**Kick-off: towed listening body**

A marine research laboratory needs an unpowered tow body with an eight-hydrophone array. Its wave-driven surface glider will pull it about 5 m down to find boats by their propeller noise. We'll build six a year, to order. Each goes on its own trial from a small boat, where two people must be able to trim it and replace a hydrophone.

- **Towing:** 0.3 to 1 m/s. The body must pitch and yaw 10° and roll 40° either way where the cable holds it, and settle within 5° of level.
- **Weight:** 20 kg dry at most; neutral within 0.5 kg in seawater.
- **Size:** 2.2 m long without cable, 650 mm wide and high at most.
- **Listening:** heads spread over at least 450 mm across and 550 mm along. Three must form a triangle of 100 mm sides, which the laboratory's software expects. Nothing near them may rattle. All channels are recorded together, to 50 kHz at least.
- **Transport:** the array comes off, and returns to the heading reference within 0.3°.
- **Recovery:** a 1 kN cable snatch, straight or up to 60° off the axis; 170 N on the tip of any stabiliser; 150 N fore and aft on the array's outer edge; 100 N across its aft end.
- **Pressure:** electronics stay dry to 1 MPa.
- **Supplied cable:** 10 mm across, aramid strength fibres round a 6 mm core with Ethernet and 24 V. Under load it may not bend tighter than 100 mm radius. The body may draw 14 W.
- **Supplied hydrophones:** 24 mm round head, 14 mm stem, 5 mm lead, 28 g.

We are a small subsea instrument workshop. There is no time to make moulds or dies at this volume, and one fitter assembles each body with hand tools.

---

## What the sea and the deck ask for

At 1 m/s the water loads are small; recovery sizes the structure. A 1 kN pull at 60° has 866 N across the hull and 500 N along it. The other hard demand is balance: a neutral body must weigh what it displaces, so displacement also limits dry mass.

## Choices that fix the layout

| Question | Chosen | Rejected, and why |
|---|---|---|
| Dry space | Flooded hull round a small pressure housing | Sealed hull: about 22.8 litres, so it must weigh 23.4 kg to be neutral, over the 20 kg limit |
| Array position | Behind the tail | Ring round the hull: a 170 mm body would stand between port and starboard heads |
| Array frame | Aluminium plate | Printed PA12: about 40 times less stiff at the same section |
| Cable hold | Ball with the core through its middle | Shackle and swivel: metal knocks, and the core needs a way round |
| Load path | Four rails past the housing | Plastic shell: it creeps and grows in the sun |

The hull diameter follows from the inside outwards. The housing's flange has a radius of 68.5 mm. Then come 1 mm of air, a 9.5 mm rail, about 2 mm of air and a 4 mm skin: 85 mm, or 170 mm across.

## Letting the body swing without hurting the cable

The aramid is potted round a wedge in a stainless termination that ends in a 30 mm ball. Acetal lies ahead of and behind the ball. A union nut closes over it and turns alone, so the cable isn't twisted. The sleeve lands on a polyurethane buffer at 12°; a screw head meets the acetal cup at 45° of roll.

With the stiffener bent, the 60° pull crosses the axis about 130 mm ahead of the ball:

- Sleeve at mid-buffer: 866 N × 107.5 mm = 93 N m; over 728 mm³ that is 128 MPa, against about 205 MPa yield.
- Buffer: 866 × 130 / 22.5 = 5.0 kN; over 20 × 15 mm that is 17 MPa. This is high for polyurethane: it is reckoned to give 1.5°, and there is room for 2°. A proof load must confirm this, and the buffer be lengthened if it gives more.
- Tow tube at its slotted thread relief: 866 N × 173 mm = 150 N m; over about 2,600 mm³ that is 58 MPa.
- Tow tube's foot: 866 N × 299 mm = 259 N m, or about 5 kN on the worst M6, against 9 kN at yield.
- Rails' fore ends: 866 N × 322 mm + 500 N × 58 mm = 308 N m. Over 148.5 mm, plus the axial share, that is 2.2 kN on an M5, against 6.4 kN at yield.
- Rails sideways: alone, each end sees 217 N × 222 mm = 48 N m, more than its M5 holds. The housing's share must be calculated, or braces added.

A 300 mm polyurethane stiffener tapers from 42 through 25 to 17 mm. Behind the ball the core lies slack, so it carries no pull.

Farther up, three weights and six floats give the cable a dip and a crest, which soften the glider's surge. They sit far enough apart for bends of 120 mm radius. The sharpest between two of them, 24° between weights, takes 2 × 120 × tan 12° = 51 mm, and 53 mm of cable is bare there. Floats only 27 mm apart would force the cable to about 80 mm, tighter than the 100 mm allowed.

## Staying level with no actuator

Four fins stand in an X. At 1 m/s they give about 512 Pa × 0.042 m² × 0.06 per degree × 0.9 m = 1.2 N m a degree. Stainless pods on the lower tips lie 187 mm below the axis. Their 2.5 N each in water rights the body with 0.9 N m at 90° of roll.

Array and pods are heavy aft, so closed-cell foam lines the tail. Six trim weights of 100 g in water and three shims of 25 g sit on four studs. Taking all off changes the balance by 0.67 kg, more than the 0.5 kg allowed.

Each fin slides over a tapered tang on the tail. With 170 N on a pod's outer edge, the tang sees 170 × 183 mm = 31 N m at its inner screw hole. Over 1,124 mm³ that is 28 MPa if the fin takes no share, against about 45 MPa for PA12. The hole's edge sees about twice that, so the tang must be thickened unless the fin proves to help enough.

## Holding eight heads still

Four heads stand round a 500 mm ring, three on a 120 mm wheel behind it, carried by a centre tube and three stays, and one on a boom. Port and starboard heads are 524 mm apart, and the outer heads stand 625 to 641 mm ahead of the tip.

Ring and spokes are one 12 mm plate. If one 11 mm spoke took all 150 N at the rim, it would see 150 × 212 mm = 32 N m over 246 mm³, or 129 MPa, against 276 MPa yield. The boom takes 100 N × 276 mm over 499 mm³: 55 MPa.

Epoxy fills the play at the tail stub, small ring and tip holder. Rubber liners hold the stems. The array comes off at four M6; a 40 mm spigot centres it and a dowel in a radial slot sets only its angle.

## Keeping 14 W of electronics dry

The tube's waist is 129 mm across with a 4.175 mm wall. At 1 MPa its hoop stress is 64.5 / 4.175 = 15 MPa. As a long tube of 125 mm mean diameter D it buckles at 2E(t/D)³/(1−ν²), about 6 MPa. Every port is in the aft cap, which also carries the tray, so all wiring is finished before the tube slides on.

Computer 7 W, disk 2 W, digitiser 3 W and compass 0.3 W make 12.3 W. At 88% conversion that is 14 W. The digitiser is specified to sample eight channels together at 125 kHz, flat to 56 kHz.

## Made without moulds

| Pieces | Material | Process and what it asks |
|---|---|---|
| Nose, tail, fins, small ring, hydrophone holders | PA12 | Powder printing; 0.2 mm gaps at fits, melted-in inserts |
| Mid shell | HDPE | Sawn tube, bored ends, milled openings |
| Tube, caps, bulkheads, tow tube, nut, stub, hub, stays, tip holder | 6061-T6 | Turned, most also milled; anodised, or painted from the hub aft |
| Large ring | 6061-T6 | Laser-cut, then routed and tapped |
| Rails, centre tube, boom | 6061-T6 | Sawn stock, drilled or tapped |
| Tray, can, strap | 5052-H32 | Laser; tray and can bent |
| Ball, wedge, pods, weights | 316 | Turned |
| Ball seat and cup | Acetal | Turned; cup milled |
| Stiffener, buffer | Polyurethane | Turned, bonded |
| Foam parts | Closed-cell PVC | Turned; tail foam also milled |
| Liners and pads | Neoprene | Cut |

Bought in are connectors, computer, disk, compass, depth sensor, zinc anodes, O-rings and A4 screws.

## Leads, building and service

Hydrophone leads run outside the frame to in-line connectors, so one can be changed on deck. Four leads share each 12-pin plug. A spare turn in the tail lets it come back far enough to reach the plugs.

The fitter wires the tray on the aft cap, closes the housing and checks it by vacuum. Rails and tow tube go on the fore bulkhead. Housing, mid shell and aft bulkhead follow, then trim weights, tail and array. Last come the ball, its nut, the tow connector and the nose, which waits on the cable meanwhile.

## Check against the brief

| Target | Verdict |
|---|---|
| 2.2 m; 650 mm | Met: 1,974 mm long without the cable and its stiffener, 552 wide, 585 high |
| 20 kg | Met by estimate: 17.5 kg |
| Neutral within 0.5 kg | To be tested; estimated within 0.1 kg, with trim in hand |
| Swing 10°, roll 40° | Met: 12° and 45° |
| Within 5° of level | To be tested, above all at 0.3 m/s, where 0.1 kg out of balance turns it about 6°; trim must be finer |
| Head spread, triangle | Met: 524 and 625 mm; 100 mm |
| No rattle | To be tested |
| 50 kHz | To be tested; the digitiser is specified to 56 kHz |
| Return within 0.3° | Met: 0.05 mm slot play and up to 0.05 mm spigot play at 30 mm give 0.19° in roll; in heading, 0.3° would take a 0.39 mm gap at the flange |
| 1 kN snatch | Sleeve, tow tube and screws met by calculation; potted fibres to be pull-tested; buffer, and rails in sideways bending, open as above, then to be proof-loaded |
| Cable radius 100 mm | Drawn at 120 mm between and just past the floats and weights; the bend there under load is still to be calculated. In the stiffener to be tested; estimated 113 mm at worst with the intended polyurethane |
| 170 N on a stabiliser | Not shown until the fin's share is known; printed tang to be proof-loaded |
| 150 N and 100 N on the array | Spoke and boom met; rim, printed small ring and printed tail to be proof-loaded |
| 1 MPa | Strength met by calculation; each housing leak-tested, but by vacuum, so the seals still need a test at 1 MPa |
| 14 W | To be tested; no margin. If over, it needs a thriftier computer or disk |
| Trim and hydrophone change afloat | To be tried: hydrophones unplug outside, but trim needs nose or tail off. If two people can't, the weights must move outside |
| About 5 m down | Not shown: needs the cable's sag at each speed |

These weak spots remain:

- A soft batch of polyurethane, near 25 MPa modulus, would let the cable bend to about 90 mm, so the order must state a least modulus and each batch needs checking.
- At 0.3 m/s the fins hold only a tenth of a newton metre a degree, so one 25 g shim on the aft bulkhead turns the body by 1.6°. Trimming will need patience.
- The centre of mass lies near 700 mm from the nose, so ashore the body needs two chocks, at 250 and 880 mm. They come with it, sawn from plywood and screwed to one plank, and hold the axis 300 mm up, as the array reaches 276 mm below it. Being shore kit, they stay out of the model.

design.py (build123d, millimetres) builds the pieces and their assembly, and ends with product, the parts list, where each made piece names the folder of its shop programs. Its other words: bodies: what moves as one, the first standing still; joins: how the copies of a body hold; joints: a tree, each at 0 in the pose drawn; holds_by: the pair that keeps a setting, or hand, or load; lifted: off the floor for this move; stops: copies that meet at the end of a range; cables: drawn only; order: each copy with the way it comes from, and how far; show: about six seconds of the product at work; stands: false if it is held, hung or bolted down; yearly: how many are made in a year; spec: the ratings, loads, sizes and flows of such a product; turn: leaves its place by turning; drives: what moves each axis; balances: it walks, flies, swims or balances. Part 1 of 4:

FILE: design.py
"""Tow body with an eight-hydrophone array, towed by a wave glider.

Stations (names that end in _AT) run aft from the nose. Angles run counter-clockwise from starboard, seen from astern.
Unless its function says otherwise, a piece's z points aft and its y up."""

import functools
import math

from build123d import *


# ---------------------------------------------------------------- hull
AXIS_HEIGHT = 276
HULL_D, HULL_L = 170, 1200
HULL_R = HULL_D / 2
SKIN = 4
NOSE_DOME = 150
NOSE_SEAM_AT = 250
TAIL_SEAM_AT, TAPER_AT, TAIL_END_D = 715, 800, 50
SEAM_GAP = 1.5  # the mid shell grows so much at each end in the sun
SHELL_AT, SHELL_L = NOSE_SEAM_AT + SEAM_GAP, TAIL_SEAM_AT - NOSE_SEAM_AT - 2 * SEAM_GAP
TAPER_R = ((HULL_L - TAPER_AT) ** 2 + (HULL_R - TAIL_END_D / 2) ** 2) / (HULL_D - TAIL_END_D)
SHELL_SEAT_D, SHELL_SEAT_L, SPACER_D, SPACER_FIT, SPACER_ROOM = 162.2, 12, 8, 8.3, 10
TAIL_ANGLES, TAIL_SCREW_EDGE = [22.5 + 45 * k for k in range(8)], 10
NOSE_ANGLES, NOSE_SCREW_EDGE = [TAIL_ANGLES[0], 55, 125, *TAIL_ANGLES[3:]], 7  # the top two stand clear of the tow tube's foot
KEY_ANGLE, KEY_R, KEY_D = 135, 84, 16  # the tail goes on one way only
WINDOW_AT, WINDOW_L, WINDOW_X, WINDOW_W, WINDOW_CORNER = 420, 60, 38, 44, 12  # flood windows
VENT_D, VENT_ANGLES, NOSE_VENT_AT, VENT_AT, TAIL_VENT_AT = 6, (76, 104), 215, 685, 740
DRAIN_D, NOSE_DRAIN_AT, TAIL_DRAIN_ATS = 10, 160, (745, 1098)
STRAP_FROM, STRAP_L, STRAP_W, STRAP_T, STRAP_NOSE_AT = 160, 330, 20, 2.66, 170
ANODE_L, ANODE_W, ANODE_T, ANODE_SEAT = 116, 24, 8, 7
LEAD_PORT_AT, LEAD_PORT_L, LEAD_PORT_W = 1125, 60, 26
TAIL_BOSS_L = 45
FRAME_T, FRAME_ATS = 7, (905, 920, 990, 1010)  # the skin is a ring frame under the fins
GRIP_AT, GRIP_L, GRIP_W, GRIP_T, GRIP_TOP = 1178, 14, 21, 4, 41.5  # the harness is tied to this bridge

# ---------------------------------------------------------------- fins and pods
FIN_ANGLES, FIN_EDGE_AT, FIN_EDGE_T = (45, 135, 225, 315), 1048, 1.4
FIN_ROWS = [(55, 140, 0.16), (110, 138, 0.14), (160, 128), (210, 105)]  # radius, chord, thickness for each mm of chord
FIN_THICKNESS, UPPER_TIP, LOWER_TIP = 0.12, [(245, 78), (256, 64)], [(240, 82), (260, 62)]
TANG_AT, TANG_W, TANG_R, TANG_TIP_T, TANG_TAPER, TANG_FILLET, TANG_CORNER = 956, 56, 135, 8, 2.5, 2, 6
FIN_SCREW_RS, FIN_SCREW_SEAT = (95, 120), 3.2
LUG_AT, LUG_W, LUG_L, LUG_T = 1052, 8, 20, 2.5  # it holds the trailing edge down
POD_R, POD_D, POD_AT, POD_L, POD_NOSE_L = 264, 28, 1035, 58, 64
POD_RECESS_D, POD_RECESS, POD_CHAMFER = 13, 7, 3
POD_PIN_Z, POD_PIN_ANGLE, POD_PIN_SEAT = -15, 45, 12
POD_PILOT_D, POD_PILOT_L = 16, 20

# ---------------------------------------------------------------- frame
BULKHEAD_D, BULKHEAD_T, TOW_BULKHEAD_T, BULKHEAD_BORE, BULKHEAD_EDGE, SHELL_LAP = 161.4, 30, 25, 96.2, 0.8, 10
FORE_FACE_AT, AFT_FACE_AT = NOSE_SEAM_AT + SHELL_LAP, TAIL_SEAM_AT - SHELL_LAP
LIGHTENING_D, LIGHTENING_R, LIGHTENING_ANGLES = 16, 62.5, (-12, 12, 39, 141, 168, 192)
RECESS_R, RECESS_W, RECESS_FROM, RECESS_SPAN, RECESS_FLOOR, RIM_DRILL = 56, 24, -22.5, 225, 8, 14  # the aft bulkhead is solid only at the bottom
JUMPER_ANGLE, JUMPER_R, JUMPER_NOTCH_R, JUMPER_NOTCH_D = 282, 75, 78, 16  # the lead from the tow cable to the aft cap
RAIL_W, RAIL_T, RAIL_R, RAIL_ANGLES = 12.7, 9.525, 74.25, (0, 90, 180, 270)
RAIL_SLOT, RAIL_SLOT_W, RAIL_SLOT_L, RAIL_SLOT_CORNER = 2.5, 12.8, 20, 3.5
RAIL_AT, RAIL_L = FORE_FACE_AT - RAIL_SLOT, AFT_FACE_AT - FORE_FACE_AT + 2 * RAIL_SLOT
STRAP_HOLES_AT, ANODE_HOLES_AT, RAIL_SCREW_SINK, TOW_RAIL_SCREW_SINK, RAIL_THREAD = (370, 480), (520, 570), 10, 5.5, 15
SPACER_L = round(HULL_R - RAIL_R - RAIL_T / 2)
TRIM_R, TRIM_ANGLES, TRIM_D, TRIM_T, SHIM_T = 58, (225, 315), 40, 12, 3.04
TRIM_STACKS = ((2, 0), (2, 1)), ((1, 1), (1, 1))  # weights and shims: fore to starboard and to port, aft to port and to starboard
STUD_L, STUD_IN, TRIM_THREAD = 80, 16, 18  # a stud's nut clamps any stack up to 52 high
FOAM_AT, FOAM_END_AT, FOAM_GLUE, FOAM_STEP_Y, FOAM_STEP_L = 745, 1090, 0.2, -15, 69  # the step leaves room for the trim studs and the jumper's bend
FOAM_MOUTH_D, FOAM_MOUTH_L, FOAM_BORE, FOAM_BORE_L, FOAM_NECK_D, FOAM_NECK_L = 90, 55, 74, 150, 34, 158
FOAM_KEYWAY_W, FOAM_KEYWAY_R = KEY_D + 1, KEY_R - KEY_D / 2 - 1  # it passes the tail's key

# ---------------------------------------------------------------- pressure housing
TUBE_D, TUBE_WALL, TUBE_L, WAIST_D, WAIST_FROM, WAIST_RAMP = 133.35, 6.35, 426, 129, 42, 8
SEAL_D, SEAL_L, SEAL_PLAY = 122, 36, 0.06  # H8/f7
MOUTH_D, MOUTH_L, MOUTH_PLAY, SEAL_RAMP = 125, 12, 0.1, 4  # the fitted O-rings, 123.4 across, pass the mouth and its screw holes untouched
FLANGE_D, FLANGE_T, BOSS_D, BOSS_H, PISTON_L, POCKET_D, POCKET_DEPTH, FORE_POCKET_D = 137, 6, 92, 11, 34, 102, 24, 80
CORD, GROOVE_W, GROOVE_DEPTH, GROOVES = 3.5, 4.8, 2.8, (20.5, 28)
CAP_SCREW_Z, CAP_SCREW_ANGLES, CAP_THREAD = 6, [30 + 60 * k for k in range(6)], 7
JACK_R, JACK_ANGLES = (MOUTH_D + TUBE_D) / 4, (0, 120, 240)  # three M4 screws in these threads draw the cap
PAD_D, PAD_T, PAD_GAP, PAD_EAR_D, SADDLE_WALL, SADDLE_L = 106, 4, 3.5, 11, 2, 7
TUBE_AT = FORE_FACE_AT + PAD_GAP + FLANGE_T
CAP_FACE, CAP_FLOOR = FLANGE_T + BOSS_H, POCKET_DEPTH - PISTON_L
CAP_DOWEL_R, CAP_DOWEL_ANGLE, CAP_DOWEL_IN = 52.5, 270, 6
PORT_R, ARRAY_PORT_ANGLES, DEPTH_ANGLE, TOW_PORT_ANGLE, CAP_ANODE_ANGLE = 30, (30, 150), 90, 270, 330
PORT_PITCH, SOCKET_THREAD_L, SOCKET_HEX, SOCKET_L, SLEEVE_THREAD_L, PLUG_L = 1.27, 25, 6, 22, 10, 52
ARRAY_SOCKET, ARRAY_PLUG = (12.7, 22, 20), (20, 26, 14)  # 1/2-20 UNF, across flats, nose; nose, sleeve, tail
TOW_SOCKET, TOW_PLUG = (11.113, 16, 15.5), (15.5, 20, 9)  # 7/16-20 UNF
DEPTH_PORT, DEPTH_PITCH, DEPTH_THREAD_L = 13.157, 1.337, 12  # G1/4
VACUUM_PORT, VACUUM_PITCH, VACUUM_L, VACUUM_SHANK, VACUUM_AF, VACUUM_HEAD = 10, 1.5, 16, 3, 19.05, 8
VACUUM_CORD, VACUUM_GROOVE_D, VACUUM_GROOVE, VACUUM_RELIEF_D, VACUUM_RELIEF = 2, 15.2, 1.5, 10.5, 5  # the relief takes the plug's plain shank
BUTTON_D, BUTTON_T, CAP_ANODE_THREAD = 24, 8, 10

# ---------------------------------------------------------------- tray and electronics (x starboard, y forward from the aft cap, z up)
TRAY_DROP, TRAY_W, TRAY_L, TRAY_T, TRAY_BEND = 14, 98, 370, 1.9, 2
WALL_H, WALL_END, WALL_HOLE_Z, EAR_L, EAR_H, EAR_X, EAR_HOLE_Z = 24, 360, 16, 17, 18, 38.5, 15
LIP_W, LIP_H, LIP_HOLE_X, LIP_HOLE_Z = 44, 16, 13, -10
INSULATOR_SIZE, INSULATOR_Y, INSULATOR_CORNER, INSULATOR_VENT, INSULATOR_T = (96, 24), -4, 4, 11, 3
COLLAR_D, COLLAR_T, COLLAR_NECK_D, COLLAR_NECK_L = 9, 1.5, 5.5, 1.5
FOOT_D, FOOT_T, FOOT_RIM, FOOT_BAR, PROBE_R = 119.5, 6, 11, 18, 54
STANDOFF_D, STANDOFF_L, BOARD_T, BOARD_CORNER, BOARD_HOLE = 4.2, 8, 1.6, 3, 3.2
DIGITISER_Y, DIGITISER_W, DIGITISER_L, DIGITISER_HOLES = 78, 86, 110, (77, 101)
COMPUTER_Y, COMPUTER_W, COMPUTER_L, COMPUTER_HOLES = 208, 72, 100, (65, 93)  # Pico-ITX
POWER_Y, POWER_W, POWER_L, POWER_HOLES = 330, 84, 66, (75, 57)
DISK_Y, DISK_SIZE, DISK_HOLES, DISK_HOLES_Y = 229, (70, 100, 7), (61.7, 76.6), 2.3  # 2.5 inch drive, SFF-8201
SATA_PLUG, SATA_TONGUE, SATA_X, SATA_GRIP = (42, 18, 6), (40, 5, 4), 5, 0.04
COMPASS_Y, COMPASS_SIZE, COMPASS_HOLES, COMPASS_DOWEL_Y, COMPASS_DOWEL_D = 70, (34, 36, 10), (26, 28), 12, 3
CAN_Y, CAN_L, CAN_TOP, CAN_H, CAN_T, CAN_BEND, CAN_HOLE_PITCH, CAN_WALL_GAP = 75, 56, 27, 17, 0.91, 1, 36, 2.5
GROMMET_YS, GROMMET_HOLE, GROMMET_BORE = (143, 290), 16, 12
GAP_PAD, DESICCANT_SIZE, DESICCANT_SPOT = (40, 40, 7), (30, 50, 10), (22, 334)
INPUT_SPOTS, ANALOG_SUPPLY_SPOT, DATA_SPOT = [(20, -48), (-20, -48)], (-24, 49), (21, 49)  # the digitiser's sockets
FEED_SPOT, PROBE_SPOT, COMPUTER_SUPPLY_SPOT, ANALOG_FEED_SPOT = (-12, 27), (14, 27), (14, -27), (-14, -27)  # the power board's
SOCKET_H, FEED_SOCKET_H, PROBE_SOCKET_H = 6, 7, 4.5  # JST PH, XH and ZH

# ---------------------------------------------------------------- tow point and cable
TOW_AT, TOW_HEIGHT, SWING, ROLL = 66, 58, 12, 45
HARD_SWING, PULL_Z = SWING + 2, -130  # with 1 kN at 60 degrees the buffer gives 1.5 degrees, and the line of pull crosses the axis here
BALL_D, BALL_PLAY, SLEEVE_D, SLEEVE_L = 30, 0.1, 20, 76
BALL_SEAT_D, BALL_SEAT_FROM, BALL_SEAT_TO, FIT_PLAY = 36, 4, 12, 0.1
CUP_RIM, CUP_BORE, CUP_TAB_L, BUFFER_D = 3.5, 21, 5, 38  # the cup passes over the tow connector
TOW_D, CORE_D, TOW_BORE, CONE_D, CONE_L, WEDGE_L, WEDGE_GAP = 10, 6, 10.4, 14, 30, 26, 0.15
BUSH_D, BUSH_BORE, BUSH_L = 8, 6.2, 40
STOP_SEAT_R, STOP_SEAT_D, STOP_LEAN, STOP_THREAD, STOP_DRILL, STOP_NOTCH_TO = 14.6, 6, 13, 5.8, 6.6, 10.8
HOSE_D, HOSE_L, HOSE_SOCKET, GLUE_PLAY = 14, 500, 20, 0.1
STIFFENER_L, STIFFENER_TIP_D, STIFFENER_BORE = 300, 17, 14.287
STIFFENER_D, STIFFENER_SOCKET, STIFFENER_WAIST_D, STIFFENER_WAIST_L = 42, 40, 25, 160  # its root, behind the nose
TOW_TUBE_D, TOW_TUBE_BORE, TOW_TUBE_DEPTH, TOW_FACE, TOW_SLOT_W, TOW_SLOT_TO = 40, 25, 140, 16, 8, 112
TOW_THREAD, TOW_PITCH, TOW_THREAD_L, TOW_RELIEF, TOW_RELIEF_D, LOCK_ANGLES = 38, 1.5, 18, 9, 35.5, (45, 165)
TOW_TUBE_END = FORE_FACE_AT - TOW_BULKHEAD_T - TOW_AT
TOW_FOOT_D, TOW_FOOT_T, TOW_FOOT_FILLET, TOW_LOBE_R, TOW_PILOT_D, TOW_PILOT = 42, 12, 2.5, 7, 12, 3
TOW_SCREWS, TOW_SCREW_THREAD = [(-27, 7), (-29, -9), (29, -9), (27, 7)], 15
NUT_D, NUT_NOSE, NUT_WEB, NUT_THROAT, NUT_RELIEF, NUT_RELIEF_D = 44, 30, 3, 28.2, 3, 38.5
NUT_AF, NUT_FLAT_L, NUT_FLAT_CORNER = 41, 30, 7
HOOD_WALL, HOOD_FLARE_AT, HOOD_THROAT_AT, HOOD_AT, HOOD_OPEN_AT, HOOD_END_AT = 3, 40, 48, 60, 100, 125
TOW_JOINT, TOW_JOINT_ANGLE, TOW_JOINT_Z = (20, 15.5, CORE_D), 305, 78  # sleeve, body and lead
SPLICE_D, SPLICE_L, SPLICE_TAPER, SPLICE_Y, SPLICE_Z = 14, 50, 6, -52, 98
FLOAT_D, FLOAT_L, FLOAT_TAPER, WEIGHT_D, WEIGHT_L, WEIGHT_TAPER = 46, 110, 30, 24, 50, 8
TOW_LINE = [(0, 1855, TOW_HEIGHT), (5, 1957, 43), (2, 2056, 70), (-3, 2131, 110), (3, 2215, 164), (12, 2303, 212), (27, 2441, 267),
            (49, 2592, 278), (74, 2738, 238), (95, 2878, 151), (112, 3028, 36), (128, 3178, -119), (140, 3298, -152)]  # x, y, height above the axis
WEIGHT_LEGS, FLOAT_LEGS, TOW_BEND = range(0, 3), range(5, 11), 120  # the cable ends past its last float

# ---------------------------------------------------------------- array; its stations (_Z) run aft from the large ring
RING_AT, RING_D, RING_W, RING_T, RING_EDGE = 1305, 500, 6, 12, 2
RING_R, RING_IN = RING_D / 2, RING_D / 2 - RING_W
SPOKE_W, SPOKE_OFFSET, ROOT_R, LOBE_R, LOBE_SINK = 11, 17, 42, 17, 5
SWELL_W, SWELL_L, SWELL_TAPER, RIM_FILLET, SPOKE_FILLET, SWELL_FILLET = 14, 28, 14, 16, 9, 12
SEAT_R, SEAT_L, SEAT_RAMP, SEAT_PAD_T = 252, 54, 8, 2
SPOKE_HOLE_X, ARRAY_ANODE_ANGLE = 200, 135
STUB_D, STUB_BORE, STUB_SPIGOT_D, STUB_SCREW_AT, STUB_SCREW_SEAT, STUB_FILLET = 40, 24, 36, 1176, 25, 3
MOUNT_D, MOUNT_T, MOUNT_PILOT_D, MOUNT_PILOT_L, MOUNT_PLAY, MOUNT_R = 75, 10, 40, 6, 0.02, 30  # 40 H7/g6, four M6 on 60
MOUNT_DOWEL_ANGLE, MOUNT_DOWEL_IN, STUB_HOLLOW_D, STUB_HOLLOW_FROM = 247.5, 6, 32, 8
RING_DOWEL_ANGLE, DOWEL_SLOT_W, DOWEL_SLOT_L = MOUNT_DOWEL_ANGLE - 180, 4.05, 6
MAST_VENT_D = 4  # on the crowns of stub and centre tube
HUB_T, HUB_PILOT_D, HUB_BLEND, HUB_D, HUB_END_Z, HUB_BORE, HUB_BOLT_Z, CROSS_ANGLE = 9, 44, 10, 38, 76, 25, 67, -20
HUB_Z = -RING_T / 2 - HUB_T
CENTRE_D, BOOM_D, MAST_WALL, CENTRE_Z, SLIP = 28.575, 22.225, 1.6, 26, 0.15
STAY_D, STAY_R, STAY_ANGLES, STAY_SOCKET, STAY_THREAD, STAY_SINK = 11.112, 53, (45, 225, 315), 3, 18, 5.5
STAY_SEAT_D = 11.5
SMALL_Z, SMALL_D, SMALL_RIM, SMALL_T, SMALL_HUB_D, SMALL_SPOKE_W, SMALL_SPIGOT_L, SMALL_BOLT_Z = 340, 120, 12, 20, 36, 10, 30, 325
SMALL_BLEND_D, SMALL_BLEND_L = 26, 9
STAY_Z = RING_T / 2 - STAY_SOCKET
STAY_L = SMALL_Z + STAY_SOCKET - STAY_Z
BOOM_Z, BOOM_END_Z, TIP_Z = 312, 605, 657
TIP_D, TIP_L, TIP_COLLAR, TIP_SPIGOT_L, TIP_SCREW_Z, TIP_SET_ZS, TIP_SET_ANGLE = 20, 40, 4, 32, -9, (16, 23), 20
TIP_SLOT_W, BOOM_NOTCH_L, TIP_SLOT_FLOOR, TIP_WINDOW_W, TIP_WINDOW_L = 7, 26, -4, 10, 12
HEAD_D, NECK_D, STEM_D, STEM_L, BOOT_L, CLAMP_FROM_HEAD = 24, 15, 14, 46, 3, 32
LINER_D, LINER_BORE, CLAMP_D, CLAMP_L, TIP_SEAT_D, TIP_SET_BITE = 16, 13.8, 15.7, 16, 16.3, 0.5
HOLDER_W, HOLDER_H, HOLDER_SCREW_X, HOLDER_SINK, TIE_HOLE_X, TOP_OFFSET = 50, 22, 19, 5, 13, 16
CLAMP_W, CLAMP_H, CLAMP_SCREW_X, CLAMP_EAR, CLAMP_DIMPLE = 36, 13, 12.5, 6, 2.5
HOLDER_R = SEAT_R + SEAT_PAD_T
OUTER_ANGLES, SIDE_ANGLES = (0, 90, 180, 270), (0, 180, 270)
TRIANGLE, INNER_ANGLES = 100, (15, 135, 255)
INNER_R = TRIANGLE / math.sqrt(3)

# ---------------------------------------------------------------- leads, connectors and ties; x along a spoke, y across it
LEAD_D, MARKER_D, MARKER_L = 5, 7.5, 18
JOINT_D, JOINT_SLEEVE_L, JOINT_BODY_D, JOINT_L, JOINT_TAPER = 15.5, 16.4, 12.5, 66, 8
TIE_W, TIE_T, TIE_HEAD = 3.6, 1, (5, 4, 5)
TAPE_Z, TAPE_L, TAPE_T, TAPE_CREASE, TAPE_EDGE = 388, 214, 0.4, 1.5, 4
SPOKE_LOW, SPOKE_HIGH = SPOKE_OFFSET - SPOKE_W / 2, SPOKE_OFFSET + SPOKE_W / 2
UPPER_X, UPPER_TIES = 118, (108, 128, 134)  # a tie on each side of the locking sleeves
UPPER_SPOTS = [(SPOKE_LOW - JOINT_D * (column + 0.5), RING_T / 2 + 1 - JOINT_D * (row + 0.5)) for row in range(2) for column in range(3)]
LOWER_X, LOWER_TIES, SPOKE_TIES = 88, (92,), (150, 205)
LOWER_SPOTS = [(SPOKE_HIGH + JOINT_D / 2, JOINT_D * row - 3) for row in range(2)]
RING_JOINT_R, RING_JOINT_ANGLE, RING_JOINT_TIE, OUTER_TIE_X = 234, 24, 23, 210
RING_TIE_ANGLES, TUBE_TIE_ZS, TUBE_LANES = (66, 198, 209, 240, 256), (94, 183, 254), (30, 48, 66, 84)
RING_LANE, TUBE_LANE = RING_IN - LEAD_D / 2 - 0.2, CENTRE_D / 2 + LEAD_D / 2 + 0.1

# ---------------------------------------------------------------- screws: pitch, clearance hole, cap head, its key, button head, its key, nut across flats
METRIC = {3: (0.5, 3.4, 5.5, 2.5, 5.7, 2, 5.5), 4: (0.7, 4.5, 7, 3, 7.6, 2.5, 7), 5: (0.8, 5.5, 8.5, 4, 9.5, 3, 8),
          6: (1, 6.6, 10, 5, 10.5, 4, 10), 8: (1.25, 9, 13, 6, 14, 5, 13)}
PITCH, CLEAR = {m: row[0] for m, row in METRIC.items()}, {m: row[1] for m, row in METRIC.items()}
COUNTERBORE, COUNTERSINK = {3: 6.5, 4: 7.5, 5: 9}, 9  # the countersink takes ISO 10642 M4
DOWEL_D, DOWEL_PILOT, DOWEL_ROOM_D, DOWEL_PRESS = 4, 3.8, 4.2, 0.02
LEAD_IN, EDGE_BREAK, PLASTIC_EDGE = 1, 0.5, 2  # chamfers
INSERT_L, SHELL_THREAD, PRINT_GAP = {3: 4, 4: 8, 6: 12}, 10, 0.2

UP, DOWN = (Align.CENTER, Align.CENTER, Align.MIN), (Align.CENTER, Align.CENTER, Align.MAX)
FLIP, OUTWARD, UPWARD = Rot(0, 180, 0), Rot(0, 90, 0), Rot(-90, 0, 0)  # z turned forward, to x, to y


def cos(angle):
    return math.cos(math.radians(angle))


def sin(angle):
    return math.sin(math.radians(angle))


def tan(angle):
    return math.tan(math.radians(angle))


def polar(radius, angle, z=0):
    return Pos(radius * cos(angle), radius * sin(angle), z)


def turned(angle):
    return Rot(0, 0, angle)


def radial(radius, angle, z):
    """A place on a round face, its z pointing outward."""
    return turned(angle) * Pos(radius, 0, z) * OUTWARD


def on_circle(radius, x):
    return x, math.sqrt(radius ** 2 - x ** 2)


def corners(pitch, y=0):
    return [(i * pitch[0] / 2, y + j * pitch[1] / 2) for j in (-1, 1) for i in (-1, 1)]


def taper_radius(station, inset=0):
    """The radius of the tail, so far under its skin."""
    return math.sqrt((TAPER_R - inset) ** 2 - max(station - TAPER_AT, 0) ** 2) - TAPER_R + HULL_R


def swept(reach, swing=SWING, d=SLEEVE_D):
    """The radius that the swinging sleeve, or what is so thick, sweeps so far ahead of the tow ball's middle."""
    return d / 2 / cos(swing) + reach * tan(swing)


# ---------------------------------------------------------------- features
def half_section(*points):
    """Half the section of a turned piece, as (radius, z)."""
    with BuildSketch(Plane.XZ) as section:
        Polygon(*points, align=None)
    return section.sketch


def round_bar(d, start, end, mode=Mode.ADD):
    with Locations((0, 0, min(start, end))):
        Cylinder(d / 2, abs(end - start), align=UP, mode=mode)


def hexagon(across_flats, start, end, mode=Mode.ADD):
    with BuildSketch(Plane.XY.offset(start)) as outline:
        RegularPolygon(across_flats / 2, 6, major_radius=False)
    extrude(outline.sketch, end - start, mode=mode)


def holes(places, d, depth, above=0):
    """Holes that run down each place's z."""
    with Locations(*places):
        round_bar(d, above, -depth, Mode.SUBTRACT)


def drilled(places, d, depth, above=0):
    """Blind holes that end in the drill's point."""
    holes(places, d, depth, above)
    with Locations(*[place * Pos(0, 0, -depth) for place in places]):
        Cone(0, d / 2, 0.3 * d, align=DOWN, mode=Mode.SUBTRACT)


def tap_drill_depth(m, depth):
    return depth + 3 * PITCH[m]


def tapped(places, m, depth):
    holes(places, m, depth)
    drilled(places, m - PITCH[m], tap_drill_depth(m, depth))


def counterbored(seats, m, depth, above):
    """For cap screws whose heads bear at the seats."""
    holes(seats, CLEAR[m], depth)
    holes(seats, COUNTERBORE[m], 0, above)


def countersunk(places, depth):
    holes(places, CLEAR[4], depth)
    holes(places, COUNTERSINK, 0, 1)
    with Locations(*places):
        Cone(CLEAR[4] / 2, COUNTERSINK / 2, (COUNTERSINK - CLEAR[4]) / 2, align=DOWN, mode=Mode.SUBTRACT)


def broken_mouths(places, d):
    """Breaks the edge of the hole at each place."""
    with Locations(*places):
        Cone(d / 2 - EDGE_BREAK, d / 2 + EDGE_BREAK, 2 * EDGE_BREAK, align=DOWN, mode=Mode.SUBTRACT)


def insert_holes(places, m, depth):
    holes(places, m + 1, depth)


def dowel_holes(places, depth):
    """Blind, and reamed for a press fit."""
    holes(places, DOWEL_D - DOWEL_PRESS, depth + 0.3)
    drilled(places, DOWEL_PILOT, depth + 1)


def slot(place, width, start, end, depth, mode=Mode.SUBTRACT):
    """A slot with round ends along the place's x, so deep below it."""
    with BuildSketch(Plane(place)) as outline:
        with Locations(((start + end) / 2, 0)):
            SlotOverall(abs(end - start), width)
    extrude(outline.sketch, -depth, mode=mode)


def rims(part, *zs):
    """The outer edges of the faces that lie square to z at these heights."""
    return [edge for face in part.faces().filter_by(Plane.XY) if any(abs(face.center().Z - z) < 1e-4 for z in zs) for edge in face.outer_wire().edges()]


def nearest(sketch, *points):
    return [sketch.vertices().sort_by_distance((*point, 0))[0] for point in points]


def make_sleeve(outer, inner, length):
    with BuildPart() as sleeve:
        round_bar(outer, 0, length)
        round_bar(inner, 0, length, Mode.SUBTRACT)
    return sleeve.part


# ---------------------------------------------------------------- hull
def nose_body(inset):
    with BuildSketch(Plane.XZ) as section:
        with BuildLine():
            EllipticalCenterArc((0, NOSE_DOME), HULL_R - inset, NOSE_DOME - inset, start_angle=-90, arc_size=90)
            Polyline((HULL_R - inset, NOSE_DOME), (HULL_R - inset, NOSE_SEAM_AT), (0, NOSE_SEAM_AT), (0, inset))
        make_face()
    return section.sketch


def tail_body(inset, start, end, origin):
    """Half the tail between two stations, so far under its skin."""
    with BuildSketch(Plane.XZ) as section:
        with BuildLine():
            shoulder, rim = (HULL_R - inset, TAPER_AT - origin), (taper_radius(end, inset), end - origin)
            Polyline(rim, (0, end - origin), (0, start - origin), (HULL_R - inset, start - origin), shoulder)
            TangentArc(shoulder, rim, tangent=(0, 1))
        make_face()
    return section.sketch


def frame_line(gap):
    """The inside of the tail's ring frame, or so far inside that, as (radius, station)."""
    fore, root, heel, aft = FRAME_ATS
    return [(taper_radius(fore, SKIN + gap), fore), (taper_radius(root, FRAME_T + gap), root), (taper_radius(aft, SKIN + gap), heel), (taper_radius(aft, SKIN + gap), aft)]


def tail_room(gap, start, end, origin):
    """Half the room in the tail between two stations. It only narrows aft, so that the foam goes in."""
    inset, frame = SKIN + gap, [(r, station - origin) for r, station in frame_line(gap)]
    with BuildSketch(Plane.XZ) as section:
        with BuildLine():
            shoulder, rim = (HULL_R - inset, TAPER_AT - origin), (taper_radius(end, inset), end - origin)
            Polyline(rim, (0, end - origin), (0, start - origin), (HULL_R - inset, start - origin), shoulder)
            RadiusArc(shoulder, frame[0], inset - TAPER_R)
            Polyline(*frame)
            RadiusArc(frame[-1], rim, inset - TAPER_R)
        make_face()
    return section.sketch


def hood_way(wall, end):
    """The way of the stiffener and the ball nut through the nose. It flares forward, where the stiffener swings."""
    r, flare = (NUT_D + 1) / 2 + wall, [(swept(TOW_AT - station, HARD_SWING, STIFFENER_D + 2) + wall, station) for station in (0, HOOD_FLARE_AT + wall / 2)]
    with BuildPart() as way:
        revolve(half_section((0, 0), *flare, (r, HOOD_THROAT_AT + wall / 2), (r, end), (0, end)), Axis.Z)
    return Pos(0, TOW_HEIGHT) * way.part


NOSE_HOLES = [radial(HULL_R, angle, FORE_FACE_AT - TOW_BULKHEAD_T + NOSE_SCREW_EDGE) for angle in NOSE_ANGLES]
STRAP_INSERT = radial(HULL_R, 90, STRAP_NOSE_AT)


def make_nose():
    """A flooded fairing, with a hood that slides over the tow tube."""
    with BuildPart() as nose:
        revolve(nose_body(0), Axis.Z)
        revolve(nose_body(SKIN), Axis.Z, mode=Mode.SUBTRACT)
        with BuildPart() as trough:
            add(hood_way(HOOD_WALL, HOOD_AT))
            revolve(nose_body(SKIN / 2), Axis.Z, mode=Mode.INTERSECT)
        with Locations((0, TOW_HEIGHT)):
            round_bar(NUT_D + 1 + 2 * HOOD_WALL, HOOD_AT, HOOD_OPEN_AT)
            with Locations((0, 0, HOOD_OPEN_AT)):
                Cylinder((NUT_D + 1) / 2 + HOOD_WALL, HOOD_END_AT - HOOD_OPEN_AT, 180, align=(Align.CENTER, Align.MIN, Align.MIN))
        add(hood_way(0, NOSE_DOME), mode=Mode.SUBTRACT)
        insert_holes([STRAP_INSERT], 4, SKIN + 1)
        countersunk(NOSE_HOLES, SKIN + 1)
        holes([radial(HULL_R, 270, NOSE_DRAIN_AT)], DRAIN_D, SKIN + 1)
        holes([radial(HULL_R, angle, NOSE_VENT_AT) for angle in VENT_ANGLES], VENT_D, SKIN + 1)
    return nose.part


SHELL_FIXED_HOLES = [radial(HULL_R, 90, STRAP_HOLES_AT[1] - SHELL_AT), radial(HULL_R, 270, ANODE_HOLES_AT[0] - SHELL_AT)]
SHELL_FREE_HOLES = [radial(HULL_R, 90, STRAP_HOLES_AT[0] - SHELL_AT), radial(HULL_R, 270, ANODE_HOLES_AT[1] - SHELL_AT)]
SHELL_VENTS = [radial(HULL_R, angle, VENT_AT - SHELL_AT) for angle in VENT_ANGLES]
WINDOWS = [Pos(side * WINDOW_X, -HULL_R, WINDOW_AT - SHELL_AT) for side in (-1, 1)]


def make_mid_shell():
    """Two spacers near its middle hold it. Its ends are bored to size, and slide on the bulkheads as it warms."""
    with BuildPart() as shell:
        add(make_sleeve(HULL_D, HULL_D - 2 * SKIN, SHELL_L))
        with BuildSketch(Plane.XZ):
            with Locations(*[(window.position.X, window.position.Z) for window in WINDOWS]):
                RectangleRounded(WINDOW_W, WINDOW_L, WINDOW_CORNER)
        extrude(amount=HULL_R, mode=Mode.SUBTRACT)
        holes([FLIP, Pos(0, 0, SHELL_L)], SHELL_SEAT_D, SHELL_SEAT_L)
        holes(SHELL_FIXED_HOLES, SPACER_FIT, SKIN + 1)
        holes(SHELL_FREE_HOLES, SPACER_ROOM, SKIN + 1)
        holes(SHELL_VENTS, VENT_D, SKIN + 1)
    return shell.part


TAIL_HOLES = [radial(HULL_R, angle, AFT_FACE_AT + BULKHEAD_T - TAIL_SCREW_EDGE - TAIL_SEAM_AT) for angle in TAIL_ANGLES]
KEY_L = BULKHEAD_T - SHELL_LAP


def tang_half(radius):
    return TANG_TIP_T / 2 + (TANG_R - radius) * tan(TANG_TAPER)


# These two lie on the fin along x, with z as a station.
TANG_SPOTS = [Pos(r, tang_half(r), TANG_AT) * turned(-TANG_TAPER) * UPWARD for r in FIN_SCREW_RS]
LUG_SPOT = Pos(taper_radius(LUG_AT), 0, LUG_AT) * Rot(0, math.degrees(math.acos((LUG_AT - TAPER_AT) / TAPER_R)), 0)
TANG_INSERTS = [Pos(0, 0, -TAIL_SEAM_AT) * turned(angle) * place for angle in FIN_ANGLES for place in TANG_SPOTS]
LUG_INSERTS = [Pos(0, 0, -TAIL_SEAM_AT) * turned(angle) * LUG_SPOT * Pos(0, 0, -0.1) for angle in FIN_ANGLES]


def make_tanged_tail(angles, gap, origin):
    """The solid tail with tapered tangs, blended in at their roots and larger all round by the gap."""
    with BuildPart() as tang:
        with BuildSketch(Plane.XY.offset(TANG_AT - origin)):
            Polygon(*[(r, side * (tang_half(r) + gap)) for r, side in ((HULL_R / 2, -1), (TANG_R + gap, -1), (TANG_R + gap, 1), (HULL_R / 2, 1))], align=None)
        extrude(amount=TANG_W / 2 + gap, both=True)
        fillet(tang.edges().filter_by(Axis.Y).group_by(Axis.X)[-1], TANG_CORNER)
    with BuildPart() as tail:
        revolve(tail_body(0, TAIL_SEAM_AT, HULL_L, origin), Axis.Z)
        add([turned(angle) * tang.part for angle in angles])
        fillet(tail.edges(Select.NEW), TANG_FILLET)
    return tail.part


def make_tail_cone():
    """It carries the fins on four tangs, and the array in its solid end. Its origin is at the seam."""
    end = HULL_L - TAIL_SEAM_AT
    with BuildPart() as key:
        with Locations(polar(KEY_R, KEY_ANGLE)):
            round_bar(KEY_D - 2 * PRINT_GAP, 0, KEY_L)
        chamfer(rims(key.part, 0), LEAD_IN)
        round_bar(HULL_D - SKIN, 0, KEY_L, Mode.INTERSECT)
    with BuildPart() as tail:
        add(make_tanged_tail(FIN_ANGLES, 0, TAIL_SEAM_AT))
        revolve(tail_room(0, TAIL_SEAM_AT, HULL_L - TAIL_BOSS_L, TAIL_SEAM_AT), Axis.Z, mode=Mode.SUBTRACT)
        add(key.part)
        insert_holes(TANG_INSERTS, 4, 2 * TANG_TIP_T)
        holes(LUG_INSERTS, 3 + 1, SKIN + 1, 1)
        with BuildSketch(Plane.XY.offset(GRIP_AT - TAIL_SEAM_AT)):
            with Locations((0, GRIP_TOP - GRIP_T / 2)):
                SlotOverall(GRIP_W, GRIP_T)
        extrude(amount=GRIP_L / 2, both=True)
        with Locations(*[(0, GRIP_TOP - GRIP_T / 2, GRIP_AT - TAIL_SEAM_AT + side * (GRIP_L - GRIP_T) / 2) for side in (-1, 1)]):
            Box(GRIP_W - 2 * GRIP_T, GRIP_TOP / 2, GRIP_T, align=(Align.CENTER, Align.MAX, Align.CENTER))
        round_bar(STUB_SPIGOT_D + 2 * PRINT_GAP, end - TAIL_BOSS_L - 1, end, Mode.SUBTRACT)
        chamfer(tail.faces().sort_by(Axis.Z)[-1].inner_wires()[0].edges(), 0.6)
        counterbored([radial(STUB_SCREW_SEAT, angle, STUB_SCREW_AT - TAIL_SEAM_AT) for angle in FIN_ANGLES], 5, STUB_SCREW_SEAT / 2, 10)
        with BuildSketch(Plane.ZX.offset(STUB_SPIGOT_D / 2 + SKIN)):
            with Locations((LEAD_PORT_AT - TAIL_SEAM_AT, 0)):
                RectangleRounded(LEAD_PORT_L, LEAD_PORT_W, 4)
        extrude(amount=HULL_R, mode=Mode.SUBTRACT)
        countersunk(TAIL_HOLES, SKIN + 1)
        holes([radial(taper_radius(at), 270, at - TAIL_SEAM_AT) for at in TAIL_DRAIN_ATS], DRAIN_D, 2 * SKIN, SKIN)
        holes([radial(HULL_R, angle, TAIL_VENT_AT - TAIL_SEAM_AT) for angle in VENT_ANGLES], VENT_D, SKIN + 1)
    return tail.part


def aerofoil(radius, chord, thickness=FIN_THICKNESS):
    """A symmetric NACA section square to x, its trailing edge at z = 0."""
    runs = [(1 - cos(15 * k)) / 2 for k in range(13)]
    half = [5 * thickness * chord * (0.2969 * t ** 0.5 - 0.126 * t - 0.3516 * t ** 2 + 0.2843 * t ** 3 - 0.1036 * t ** 4) + t * FIN_EDGE_T / 2 for t in runs]
    side = [(h, (t - 1) * chord) for h, t in zip(half, runs)]
    with BuildSketch(Plane.YZ.offset(radius)) as section:
        with BuildLine():
            curve = Spline(*side[::-1], *[(-h, z) for h, z in side[1:]])
            Line(curve @ 1, curve @ 0)
        make_face()
    return section.sketch


FIN_HOLES = [Pos(0, 0, -FIN_EDGE_AT) * place * Pos(0, 0, FIN_SCREW_SEAT) for place in TANG_SPOTS]
LUG_HOLE = Pos(0, 0, -FIN_EDGE_AT) * LUG_SPOT * Pos(0, 0, LUG_T)


def make_fin(tip):
    """x runs out from the hull's axis; the trailing edge is at z = 0."""
    with BuildPart() as fin:
        loft([aerofoil(*row) for row in FIN_ROWS + tip])
        slot(LUG_HOLE, LUG_W, -LUG_W / 2, LUG_L - LUG_W / 2, 2 * LUG_T, Mode.ADD)
        add(turned(-FIN_ANGLES[0]) * make_tanged_tail(FIN_ANGLES[:1], PRINT_GAP, FIN_EDGE_AT), mode=Mode.SUBTRACT)
        countersunk(FIN_HOLES, FIN_SCREW_SEAT + 1)
        holes(FIN_HOLES, COUNTERSINK, 0, FIN_SCREW_SEAT)
        counterbored([LUG_HOLE], 3, 2 * LUG_T, LUG_T)
    return fin.part


def make_upper_fin():
    """Its tip is rounded off toward both edges."""
    radius, chord = UPPER_TIP[-1]
    with BuildPart() as fin:
        add(make_fin(UPPER_TIP))
        with BuildSketch(Plane.XZ):
            with BuildLine():
                crown = ThreePointArc((radius - 12, -chord - 18), (radius - 0.5, -chord / 2), (radius - 5, 2))
                Polyline(crown @ 1, (radius + 1, 2), (radius + 1, -chord - 18), crown @ 0)
            make_face()
        extrude(amount=TANG_TIP_T, both=True, mode=Mode.SUBTRACT)
    return fin.part


POD_PIN, POD_PIN_HOLE = radial(POD_PIN_SEAT, POD_PIN_ANGLE, POD_PIN_Z), radial(POD_PILOT_D / 2, POD_PIN_ANGLE, POD_PIN_Z)


def make_lower_fin():
    """Its tip carries the rounded nose of a pod."""
    joint = POD_AT - FIN_EDGE_AT
    with BuildPart() as fin:
        with Locations((POD_R, 0)):
            round_bar(POD_D, joint - POD_NOSE_L, joint)
        fillet(rims(fin.part, joint - POD_NOSE_L), 0.4 * POD_D)
        add(make_fin(LOWER_TIP))
        with Locations((POD_R, 0)):
            round_bar(POD_D + 2 * PRINT_GAP, joint, 1, Mode.SUBTRACT)
        holes([Pos(POD_R, 0, joint)], POD_PILOT_D + 2 * PRINT_GAP, POD_PILOT_L)
        insert_holes([Pos(POD_R, 0, joint - POD_PILOT_L)], 6, INSERT_L[6] + 4)
        counterbored([Pos(POD_R, 0, joint) * POD_PIN], 3, POD_PIN_SEAT / 2, POD_D / 4)
    return fin.part


def make_pod():
    """Ballast: it keeps the body upright. A cross screw in its pilot stops it turning."""
    with BuildPart() as pod:
        round_bar(POD_D, 0, POD_L)
        round_bar(POD_PILOT_D, -POD_PILOT_L, 0)
        chamfer(rims(pod.part, POD_L), POD_CHAMFER)
        chamfer(rims(pod.part, -POD_PILOT_L), LEAD_IN)
        holes([Pos(0, 0, POD_L)], POD_RECESS_D, POD_RECESS)
        holes([Pos(0, 0, POD_L)], CLEAR[6], POD_L + POD_PILOT_L)
        holes([POD_PIN_HOLE], 3, POD_PILOT_D / 2)
    return pod.part


STRAP_HOLES = [at - STRAP_FROM for at in (STRAP_NOSE_AT, *STRAP_HOLES_AT)]


def strap_outline():
    with BuildSketch() as outline:
        with Locations((STRAP_L / 2, 0)):
            SlotOverall(STRAP_L, STRAP_W)
        with Locations(*[(x, 0) for x in STRAP_HOLES]):
            Circle(CLEAR[4] / 2, mode=Mode.SUBTRACT)
    return outline.sketch


def make_back_strap():
    """It ties the nose to the top rail and takes the knocks of recovery. It lies flat, along x."""
    with BuildPart() as strap:
        extrude(strap_outline(), STRAP_T)
        chamfer(rims(strap.part, 0, STRAP_T), EDGE_BREAK)
    return strap.part


FOAM_L = FOAM_END_AT - FOAM_AT
FOAM_WAY = [(FOAM_MOUTH_D / 2, 0), (FOAM_MOUTH_D / 2, FOAM_MOUTH_L), (FOAM_BORE / 2, FOAM_STEP_L + 6), (FOAM_BORE / 2, FOAM_BORE_L),
            (FOAM_NECK_D / 2, FOAM_L - FOAM_NECK_L), (FOAM_NECK_D / 2, FOAM_L)]


def make_tail_foam():
    """It floats the array and the pods, and backs the skin under the fins. The leads' spare turn lies in its bore.
    Its keyway passes the key in the tail's mouth, and so sets the step at the bottom."""
    with BuildPart() as foam:
        revolve(tail_room(FOAM_GLUE, FOAM_AT, FOAM_END_AT, FOAM_AT), Axis.Z)
        revolve(half_section((0, 0), *FOAM_WAY, (0, FOAM_L)), Axis.Z, mode=Mode.SUBTRACT)
        with Locations((0, FOAM_STEP_Y)):
            Box(HULL_D, HULL_R, FOAM_STEP_L, align=(Align.CENTER, Align.MAX, Align.MIN), mode=Mode.SUBTRACT)
        with Locations(turned(KEY_ANGLE) * Pos(FOAM_KEYWAY_R, 0)):
            Box(KEY_D, FOAM_KEYWAY_W, FOAM_L, align=(Align.MIN, Align.CENTER, Align.MIN), mode=Mode.SUBTRACT)
    return foam.part


def make_trim_weight():
    """Those on the aft bulkhead set the pitch, those on the fore one the weight in water, and their share between the sides the roll."""
    with BuildPart() as weight:
        round_bar(TRIM_D, 0, TRIM_T)
        chamfer(weight.edges().filter_by(GeomType.CIRCLE), LEAD_IN)
        round_bar(CLEAR[8], 0, TRIM_T, Mode.SUBTRACT)
    return weight.part


def make_trim_shim():
    """A quarter of a weight: 25 g in seawater."""
    return make_sleeve(TRIM_D, CLEAR[8], SHIM_T)


# ---------------------------------------------------------------- frame; a bulkhead's z = 0 faces the housing
RAIL_SLOTS = [polar(RAIL_R + 1, angle) for angle in RAIL_ANGLES]
DOWEL_SOCKET, DOWEL_ROOM = polar(CAP_DOWEL_R, CAP_DOWEL_ANGLE) * FLIP, 9
RAIL_SEATS = [polar(RAIL_R, angle, BULKHEAD_T - RAIL_SCREW_SINK) for angle in RAIL_ANGLES]
TOW_RAIL_SEATS = [polar(RAIL_R, angle, TOW_BULKHEAD_T - TOW_RAIL_SCREW_SINK) for angle in RAIL_ANGLES]
TAIL_THREADS = [radial(BULKHEAD_D / 2, angle, BULKHEAD_T - TAIL_SCREW_EDGE) for angle in TAIL_ANGLES]
NOSE_THREADS = [radial(BULKHEAD_D / 2, angle, TOW_BULKHEAD_T - NOSE_SCREW_EDGE) for angle in NOSE_ANGLES]
KEYWAY, TOW_SEAT = polar(KEY_R, KEY_ANGLE, BULKHEAD_T), Pos(0, TOW_HEIGHT, TOW_BULKHEAD_T)
TOW_THREADS = [TOW_SEAT * Pos(x, y) for x, y in TOW_SCREWS]
LIGHTENING_HOLES = [polar(LIGHTENING_R, angle, TOW_BULKHEAD_T) for angle in LIGHTENING_ANGLES]
FORE_NOTCH, AFT_NOTCH = polar(JUMPER_NOTCH_R, 180 - JUMPER_ANGLE), polar(JUMPER_NOTCH_R, JUMPER_ANGLE)


def trim_holes(thickness):
    return [polar(TRIM_R, angle, thickness) for angle in TRIM_ANGLES]


def make_saddle(thickness, notch):
    """What the two bulkheads share: the seat of the housing, the slots that locate the rails, the jumper's notch and the trim studs' threads."""
    with BuildPart() as saddle:
        add(make_sleeve(BULKHEAD_D, BULKHEAD_BORE, thickness))
        chamfer(saddle.edges().filter_by(GeomType.CIRCLE), BULKHEAD_EDGE)
        with BuildSketch():
            with Locations(*[place * turned(angle) for place, angle in zip(RAIL_SLOTS, RAIL_ANGLES)]):
                RectangleRounded(RAIL_SLOT_L, RAIL_SLOT_W, RAIL_SLOT_CORNER)
        extrude(amount=RAIL_SLOT, mode=Mode.SUBTRACT)
        holes([notch * FLIP], JUMPER_NOTCH_D, thickness)
        tapped(trim_holes(thickness), 8, TRIM_THREAD)
        drilled([DOWEL_SOCKET], DOWEL_ROOM_D, DOWEL_ROOM)
    return saddle.part


def bulkhead_recess():
    with BuildSketch() as recess:
        with BuildLine(mode=Mode.PRIVATE):
            middle = CenterArc((0, 0), RECESS_R, RECESS_FROM, RECESS_SPAN)
        SlotArc(middle, RECESS_W)
    return recess.sketch


def make_bulkhead():
    """The aft one, which carries the tail. It is of the rails' alloy, so that their screws keep their preload from deck to sea: 4 kN each, against 1.1 kN at most."""
    with BuildPart() as bulkhead:
        add(make_saddle(BULKHEAD_T, AFT_NOTCH))
        extrude(Pos(0, 0, RECESS_FLOOR) * bulkhead_recess(), BULKHEAD_T, dir=(0, 0, 1), mode=Mode.SUBTRACT)
        counterbored(RAIL_SEATS, 5, BULKHEAD_T, RAIL_SCREW_SINK)
        holes([KEYWAY], KEY_D, KEY_L + 1)
        holes(TAIL_THREADS, 4, SHELL_THREAD)
        drilled(TAIL_THREADS, 4 - PITCH[4], RIM_DRILL)
    return bulkhead.part

def make_tow_bulkhead():
    """It takes the tow tube's pull and bending to the rails, and joins them all to the belly anode."""
    with BuildPart() as bulkhead:
        add(make_saddle(TOW_BULKHEAD_T, FORE_NOTCH))
        counterbored(TOW_RAIL_SEATS, 5, TOW_BULKHEAD_T, TOW_RAIL_SCREW_SINK)
        holes([TOW_SEAT], TOW_PILOT_D + FIT_PLAY, TOW_PILOT + 0.5)
        tapped(TOW_THREADS, 6, TOW_SCREW_THREAD)
        holes(LIGHTENING_HOLES, LIGHTENING_D, TOW_BULKHEAD_T)
        tapped(NOSE_THREADS, 4, SHELL_THREAD)
    return bulkhead.part


RAIL_ENDS = [FLIP, Pos(0, 0, RAIL_L)]
RAIL_HOLES = [radial(RAIL_T / 2, 0, at - RAIL_AT) for at in STRAP_HOLES_AT + ANODE_HOLES_AT]


def make_rail():
    """Four of them carry the tow load past the housing."""
    with BuildPart() as rail:
        Box(RAIL_T, RAIL_W, RAIL_L, align=UP)
        tapped(RAIL_ENDS, 5, RAIL_THREAD)
        holes(RAIL_HOLES, 4, RAIL_T)
    return rail.part


# ---------------------------------------------------------------- pressure housing, for 1 MPa
TUBE_BORE = TUBE_D - 2 * TUBE_WALL
TUBE_SEAT = [(MOUTH_D + 2 * EDGE_BREAK, 0), (MOUTH_D, EDGE_BREAK), (MOUTH_D, MOUTH_L), (SEAL_D, MOUTH_L + SEAL_RAMP), (SEAL_D, SEAL_L), (TUBE_BORE, SEAL_L + 2)]  # diameter, depth
TUBE_WAIST = [(TUBE_D, WAIST_FROM), (WAIST_D, WAIST_FROM + WAIST_RAMP)]
TUBE_HOLES = [radial(TUBE_D / 2, angle, z) for z in (CAP_SCREW_Z, TUBE_L - CAP_SCREW_Z) for angle in CAP_SCREW_ANGLES]


def make_pressure_tube():
    """Its waist would buckle at 6 MPa. The caps' screws lie outside the seals."""
    end = [(d / 2, z) for d, z in [*TUBE_WAIST[::-1], (TUBE_D, 0), *TUBE_SEAT]]
    with BuildPart() as tube:
        revolve(half_section(*end, *[(r, TUBE_L - z) for r, z in end[::-1]]), Axis.Z)
        countersunk(TUBE_HOLES, TUBE_WALL)
    return tube.part


CAP_PILOT_D, CAP_PILOT_L = MOUTH_D - MOUTH_PLAY, MOUTH_L - 0.5
CAP_THREADS = [radial(CAP_PILOT_D / 2, angle, -CAP_SCREW_Z) for angle in CAP_SCREW_ANGLES]
JACK_THREADS = [polar(JACK_R, angle, FLANGE_T) for angle in JACK_ANGLES]
CAP_DOWEL = polar(CAP_DOWEL_R, CAP_DOWEL_ANGLE, FLANGE_T)
ARRAY_PORTS = [polar(PORT_R, angle, CAP_FACE) for angle in ARRAY_PORT_ANGLES]
TOW_PORT, DEPTH_SEAT, AFT_ANODE_SEAT = (polar(PORT_R, angle, CAP_FACE) for angle in (TOW_PORT_ANGLE, DEPTH_ANGLE, CAP_ANODE_ANGLE))
VACUUM_SEAT = FORE_ANODE_SEAT = Pos(0, 0, CAP_FACE)
TRAY_SPOTS, TRAY_THREAD = [(side * EAR_X, EAR_HOLE_Z - TRAY_DROP) for side in (-1, 1)], 11
TRAY_HOLES = [Pos(x, y, CAP_FLOOR) * FLIP for x, y in TRAY_SPOTS]


@functools.cache
def make_cap():
    """z = 0 lies on the tube's end, and z points out of the housing."""
    with BuildPart() as cap:
        round_bar(FLANGE_D, 0, FLANGE_T)
        round_bar(BOSS_D, FLANGE_T, CAP_FACE)
        round_bar(CAP_PILOT_D, -CAP_PILOT_L, 0)
        round_bar(SEAL_D - SEAL_PLAY, -PISTON_L, 0)
        chamfer(rims(cap.part, CAP_FACE, -CAP_PILOT_L, -PISTON_L), LEAD_IN)
        round_bar(POCKET_D, -PISTON_L, CAP_FLOOR, Mode.SUBTRACT)
        with Locations(*[(0, 0, -z - GROOVE_W / 2) for z in GROOVES]):
            add(make_sleeve(SEAL_D, SEAL_D - 2 * GROOVE_DEPTH, GROOVE_W), mode=Mode.SUBTRACT)
        tapped(CAP_THREADS, 4, CAP_THREAD)
        holes(JACK_THREADS, 4, FLANGE_T)
        dowel_holes([CAP_DOWEL], CAP_DOWEL_IN)
    return cap.part


def make_aft_cap():
    """It has every port and carries the tray, so that all is wired in the open before the tube slides over it."""
    with BuildPart() as cap:
        add(make_cap())
        for seats, d in (ARRAY_PORTS, ARRAY_SOCKET[0]), ([TOW_PORT], TOW_SOCKET[0]), ([DEPTH_SEAT], DEPTH_PORT), ([VACUUM_SEAT], VACUUM_PORT):
            holes(seats, d, CAP_FACE - CAP_FLOOR)
        holes([VACUUM_SEAT], VACUUM_RELIEF_D, VACUUM_RELIEF)
        holes([VACUUM_SEAT], VACUUM_GROOVE_D, VACUUM_GROOVE)
        tapped(TRAY_HOLES, 4, TRAY_THREAD)
        tapped([AFT_ANODE_SEAT], 5, CAP_ANODE_THREAD)
    return cap.part


def make_fore_cap():
    with BuildPart() as cap:
        add(make_cap())
        round_bar(FORE_POCKET_D, CAP_FLOOR, 0, Mode.SUBTRACT)
        tapped([FORE_ANODE_SEAT], 5, CAP_ANODE_THREAD)
    return cap.part


def make_saddle_pad():
    """Squeezed by an eighth, it presses the housing with about 1 kN."""
    dowel = polar(CAP_DOWEL_R, CAP_DOWEL_ANGLE)
    with BuildPart() as pad:
        with BuildSketch():
            Circle(PAD_D / 2)
            with Locations(dowel):
                Circle(PAD_EAR_D / 2)
                Circle(CLEAR[4] / 2, mode=Mode.SUBTRACT)
            Circle(BOSS_D / 2, mode=Mode.SUBTRACT)
        extrude(amount=PAD_T)
    return pad.part


def make_saddle_liner():
    """It slides into its bulkhead by hand; the pads hold the housing."""
    return make_sleeve(BOSS_D + 2 * SADDLE_WALL, BOSS_D, SADDLE_L)


def make_vacuum_plug():
    """It shuts the port of the leak test, with an O-ring that stays on its plain shank."""
    with BuildPart() as plug:
        hexagon(VACUUM_AF, 0, VACUUM_HEAD)
        round_bar(VACUUM_PORT, -VACUUM_L, 0)
        chamfer(rims(plug.part, -VACUUM_L), LEAD_IN)
    return plug.part


# ---------------------------------------------------------------- tray
TOP_STANDOFFS = corners(DIGITISER_HOLES, DIGITISER_Y) + corners(COMPUTER_HOLES, COMPUTER_Y)
UNDER_STANDOFFS = corners(POWER_HOLES, POWER_Y)
DISK_SCREWS, COMPASS_SCREWS = corners(DISK_HOLES, DISK_Y + DISK_HOLES_Y), corners(COMPASS_HOLES, COMPASS_Y)[::3]
COMPASS_DOWEL = (0, COMPASS_Y + COMPASS_DOWEL_Y)
CAN_HOLE_YS = (CAN_Y - CAN_HOLE_PITCH / 2, CAN_Y + CAN_HOLE_PITCH / 2)
WALL_HOLES = [Pos(side * TRAY_W / 2, y, WALL_HOLE_Z) * Rot(0, 90 * side, 0) for side in (-1, 1) for y in CAN_HOLE_YS]
LIP_HOLES = [Pos(side * LIP_HOLE_X, TRAY_L, LIP_HOLE_Z) * UPWARD for side in (-1, 1)]
EAR_HOLES, EAR_HOLE_D = [Pos(side * EAR_X, TRAY_T, EAR_HOLE_Z) * UPWARD for side in (-1, 1)], COLLAR_NECK_D + 0.2


def flange(place, width, height, thickness, radius):
    """A sheet's bend and the leg beyond it. The place lies on the bend's outer corner, x along it, y into the sheet and z up the leg."""
    outer = radius + thickness
    with BuildSketch(Plane.YZ) as section:
        with Locations((outer, outer)):
            Circle(outer)
            Circle(radius, mode=Mode.SUBTRACT)
        Rectangle(outer, outer, align=Align.MIN, mode=Mode.INTERSECT)
        with Locations((0, outer)):
            Rectangle(thickness, height - outer, align=Align.MIN)
    add(place * extrude(section.sketch, width / 2, both=True, mode=Mode.PRIVATE))


def tray_deck():
    """The flat part between the bends."""
    bend = TRAY_BEND + TRAY_T
    with BuildSketch() as deck:
        Rectangle(TRAY_W - 2 * bend, TRAY_L - bend, align=(Align.CENTER, Align.MIN))
        for spots, d in (TOP_STANDOFFS + UNDER_STANDOFFS, STANDOFF_D), (DISK_SCREWS + COMPASS_SCREWS, CLEAR[3]), ([(0, y) for y in GROMMET_YS], GROMMET_HOLE):
            with Locations(*spots):
                Circle(d / 2, mode=Mode.SUBTRACT)
    return deck.sketch


def make_tray():
    """A channel from end to end, whose walls turn in as ears at the aft cap. It spreads the boards' heat to the air, which takes it to the wetted tube."""
    bend = TRAY_BEND + TRAY_T
    with BuildPart() as tray:
        extrude(tray_deck(), TRAY_T)
        for side in (-1, 1):
            flange(Pos(side * TRAY_W / 2, (bend + WALL_END) / 2, 0) * turned(90 * side), WALL_END - bend, WALL_H, TRAY_T, TRAY_BEND)
            flange(Pos(side * TRAY_W / 2, 0, WALL_H - EAR_H / 2) * Rot(0, -90 * side, 0), EAR_H, EAR_L, TRAY_T, TRAY_BEND)
        flange(Pos(0, TRAY_L, TRAY_T) * turned(180) * FLIP, LIP_W, LIP_H + TRAY_T, TRAY_T, TRAY_BEND)
        holes([Pos(*COMPASS_DOWEL, TRAY_T)], COMPASS_DOWEL_D - DOWEL_PRESS, TRAY_T)
        holes(WALL_HOLES + LIP_HOLES, STANDOFF_D, TRAY_T)
        holes(EAR_HOLES, EAR_HOLE_D, TRAY_T)
    return tray.part


def make_tray_insulator():
    """With the collars on the tray's screws it parts the tray, which is signal ground, from the wetted housing."""
    with BuildPart() as insulator:
        with BuildSketch():
            with Locations((0, INSULATOR_Y)):
                RectangleRounded(*INSULATOR_SIZE, INSULATOR_CORNER)
            with Locations(*TRAY_SPOTS):
                Circle(CLEAR[4] / 2, mode=Mode.SUBTRACT)
            with Locations((0, INSULATOR_Y / 2)):
                Circle(INSULATOR_VENT / 2, mode=Mode.SUBTRACT)
        extrude(amount=INSULATOR_T)
    return insulator.part


FOOT_HOLE_Y = LIP_HOLE_Z - TRAY_DROP
FOOT_HOLES = [(-LIP_HOLE_X, FOOT_HOLE_Y), (LIP_HOLE_X, FOOT_HOLE_Y), (0, -PROBE_R)]


def foot_outline():
    with BuildSketch() as outline:
        Circle(FOOT_D / 2)
        with BuildSketch(mode=Mode.SUBTRACT) as windows:
            Circle(FOOT_D / 2 - FOOT_RIM)
            with Locations((0, FOOT_HOLE_Y + 3)):
                Rectangle(FOOT_D, FOOT_BAR, mode=Mode.SUBTRACT)
            fillet(windows.vertices(), 4)
    return outline.sketch
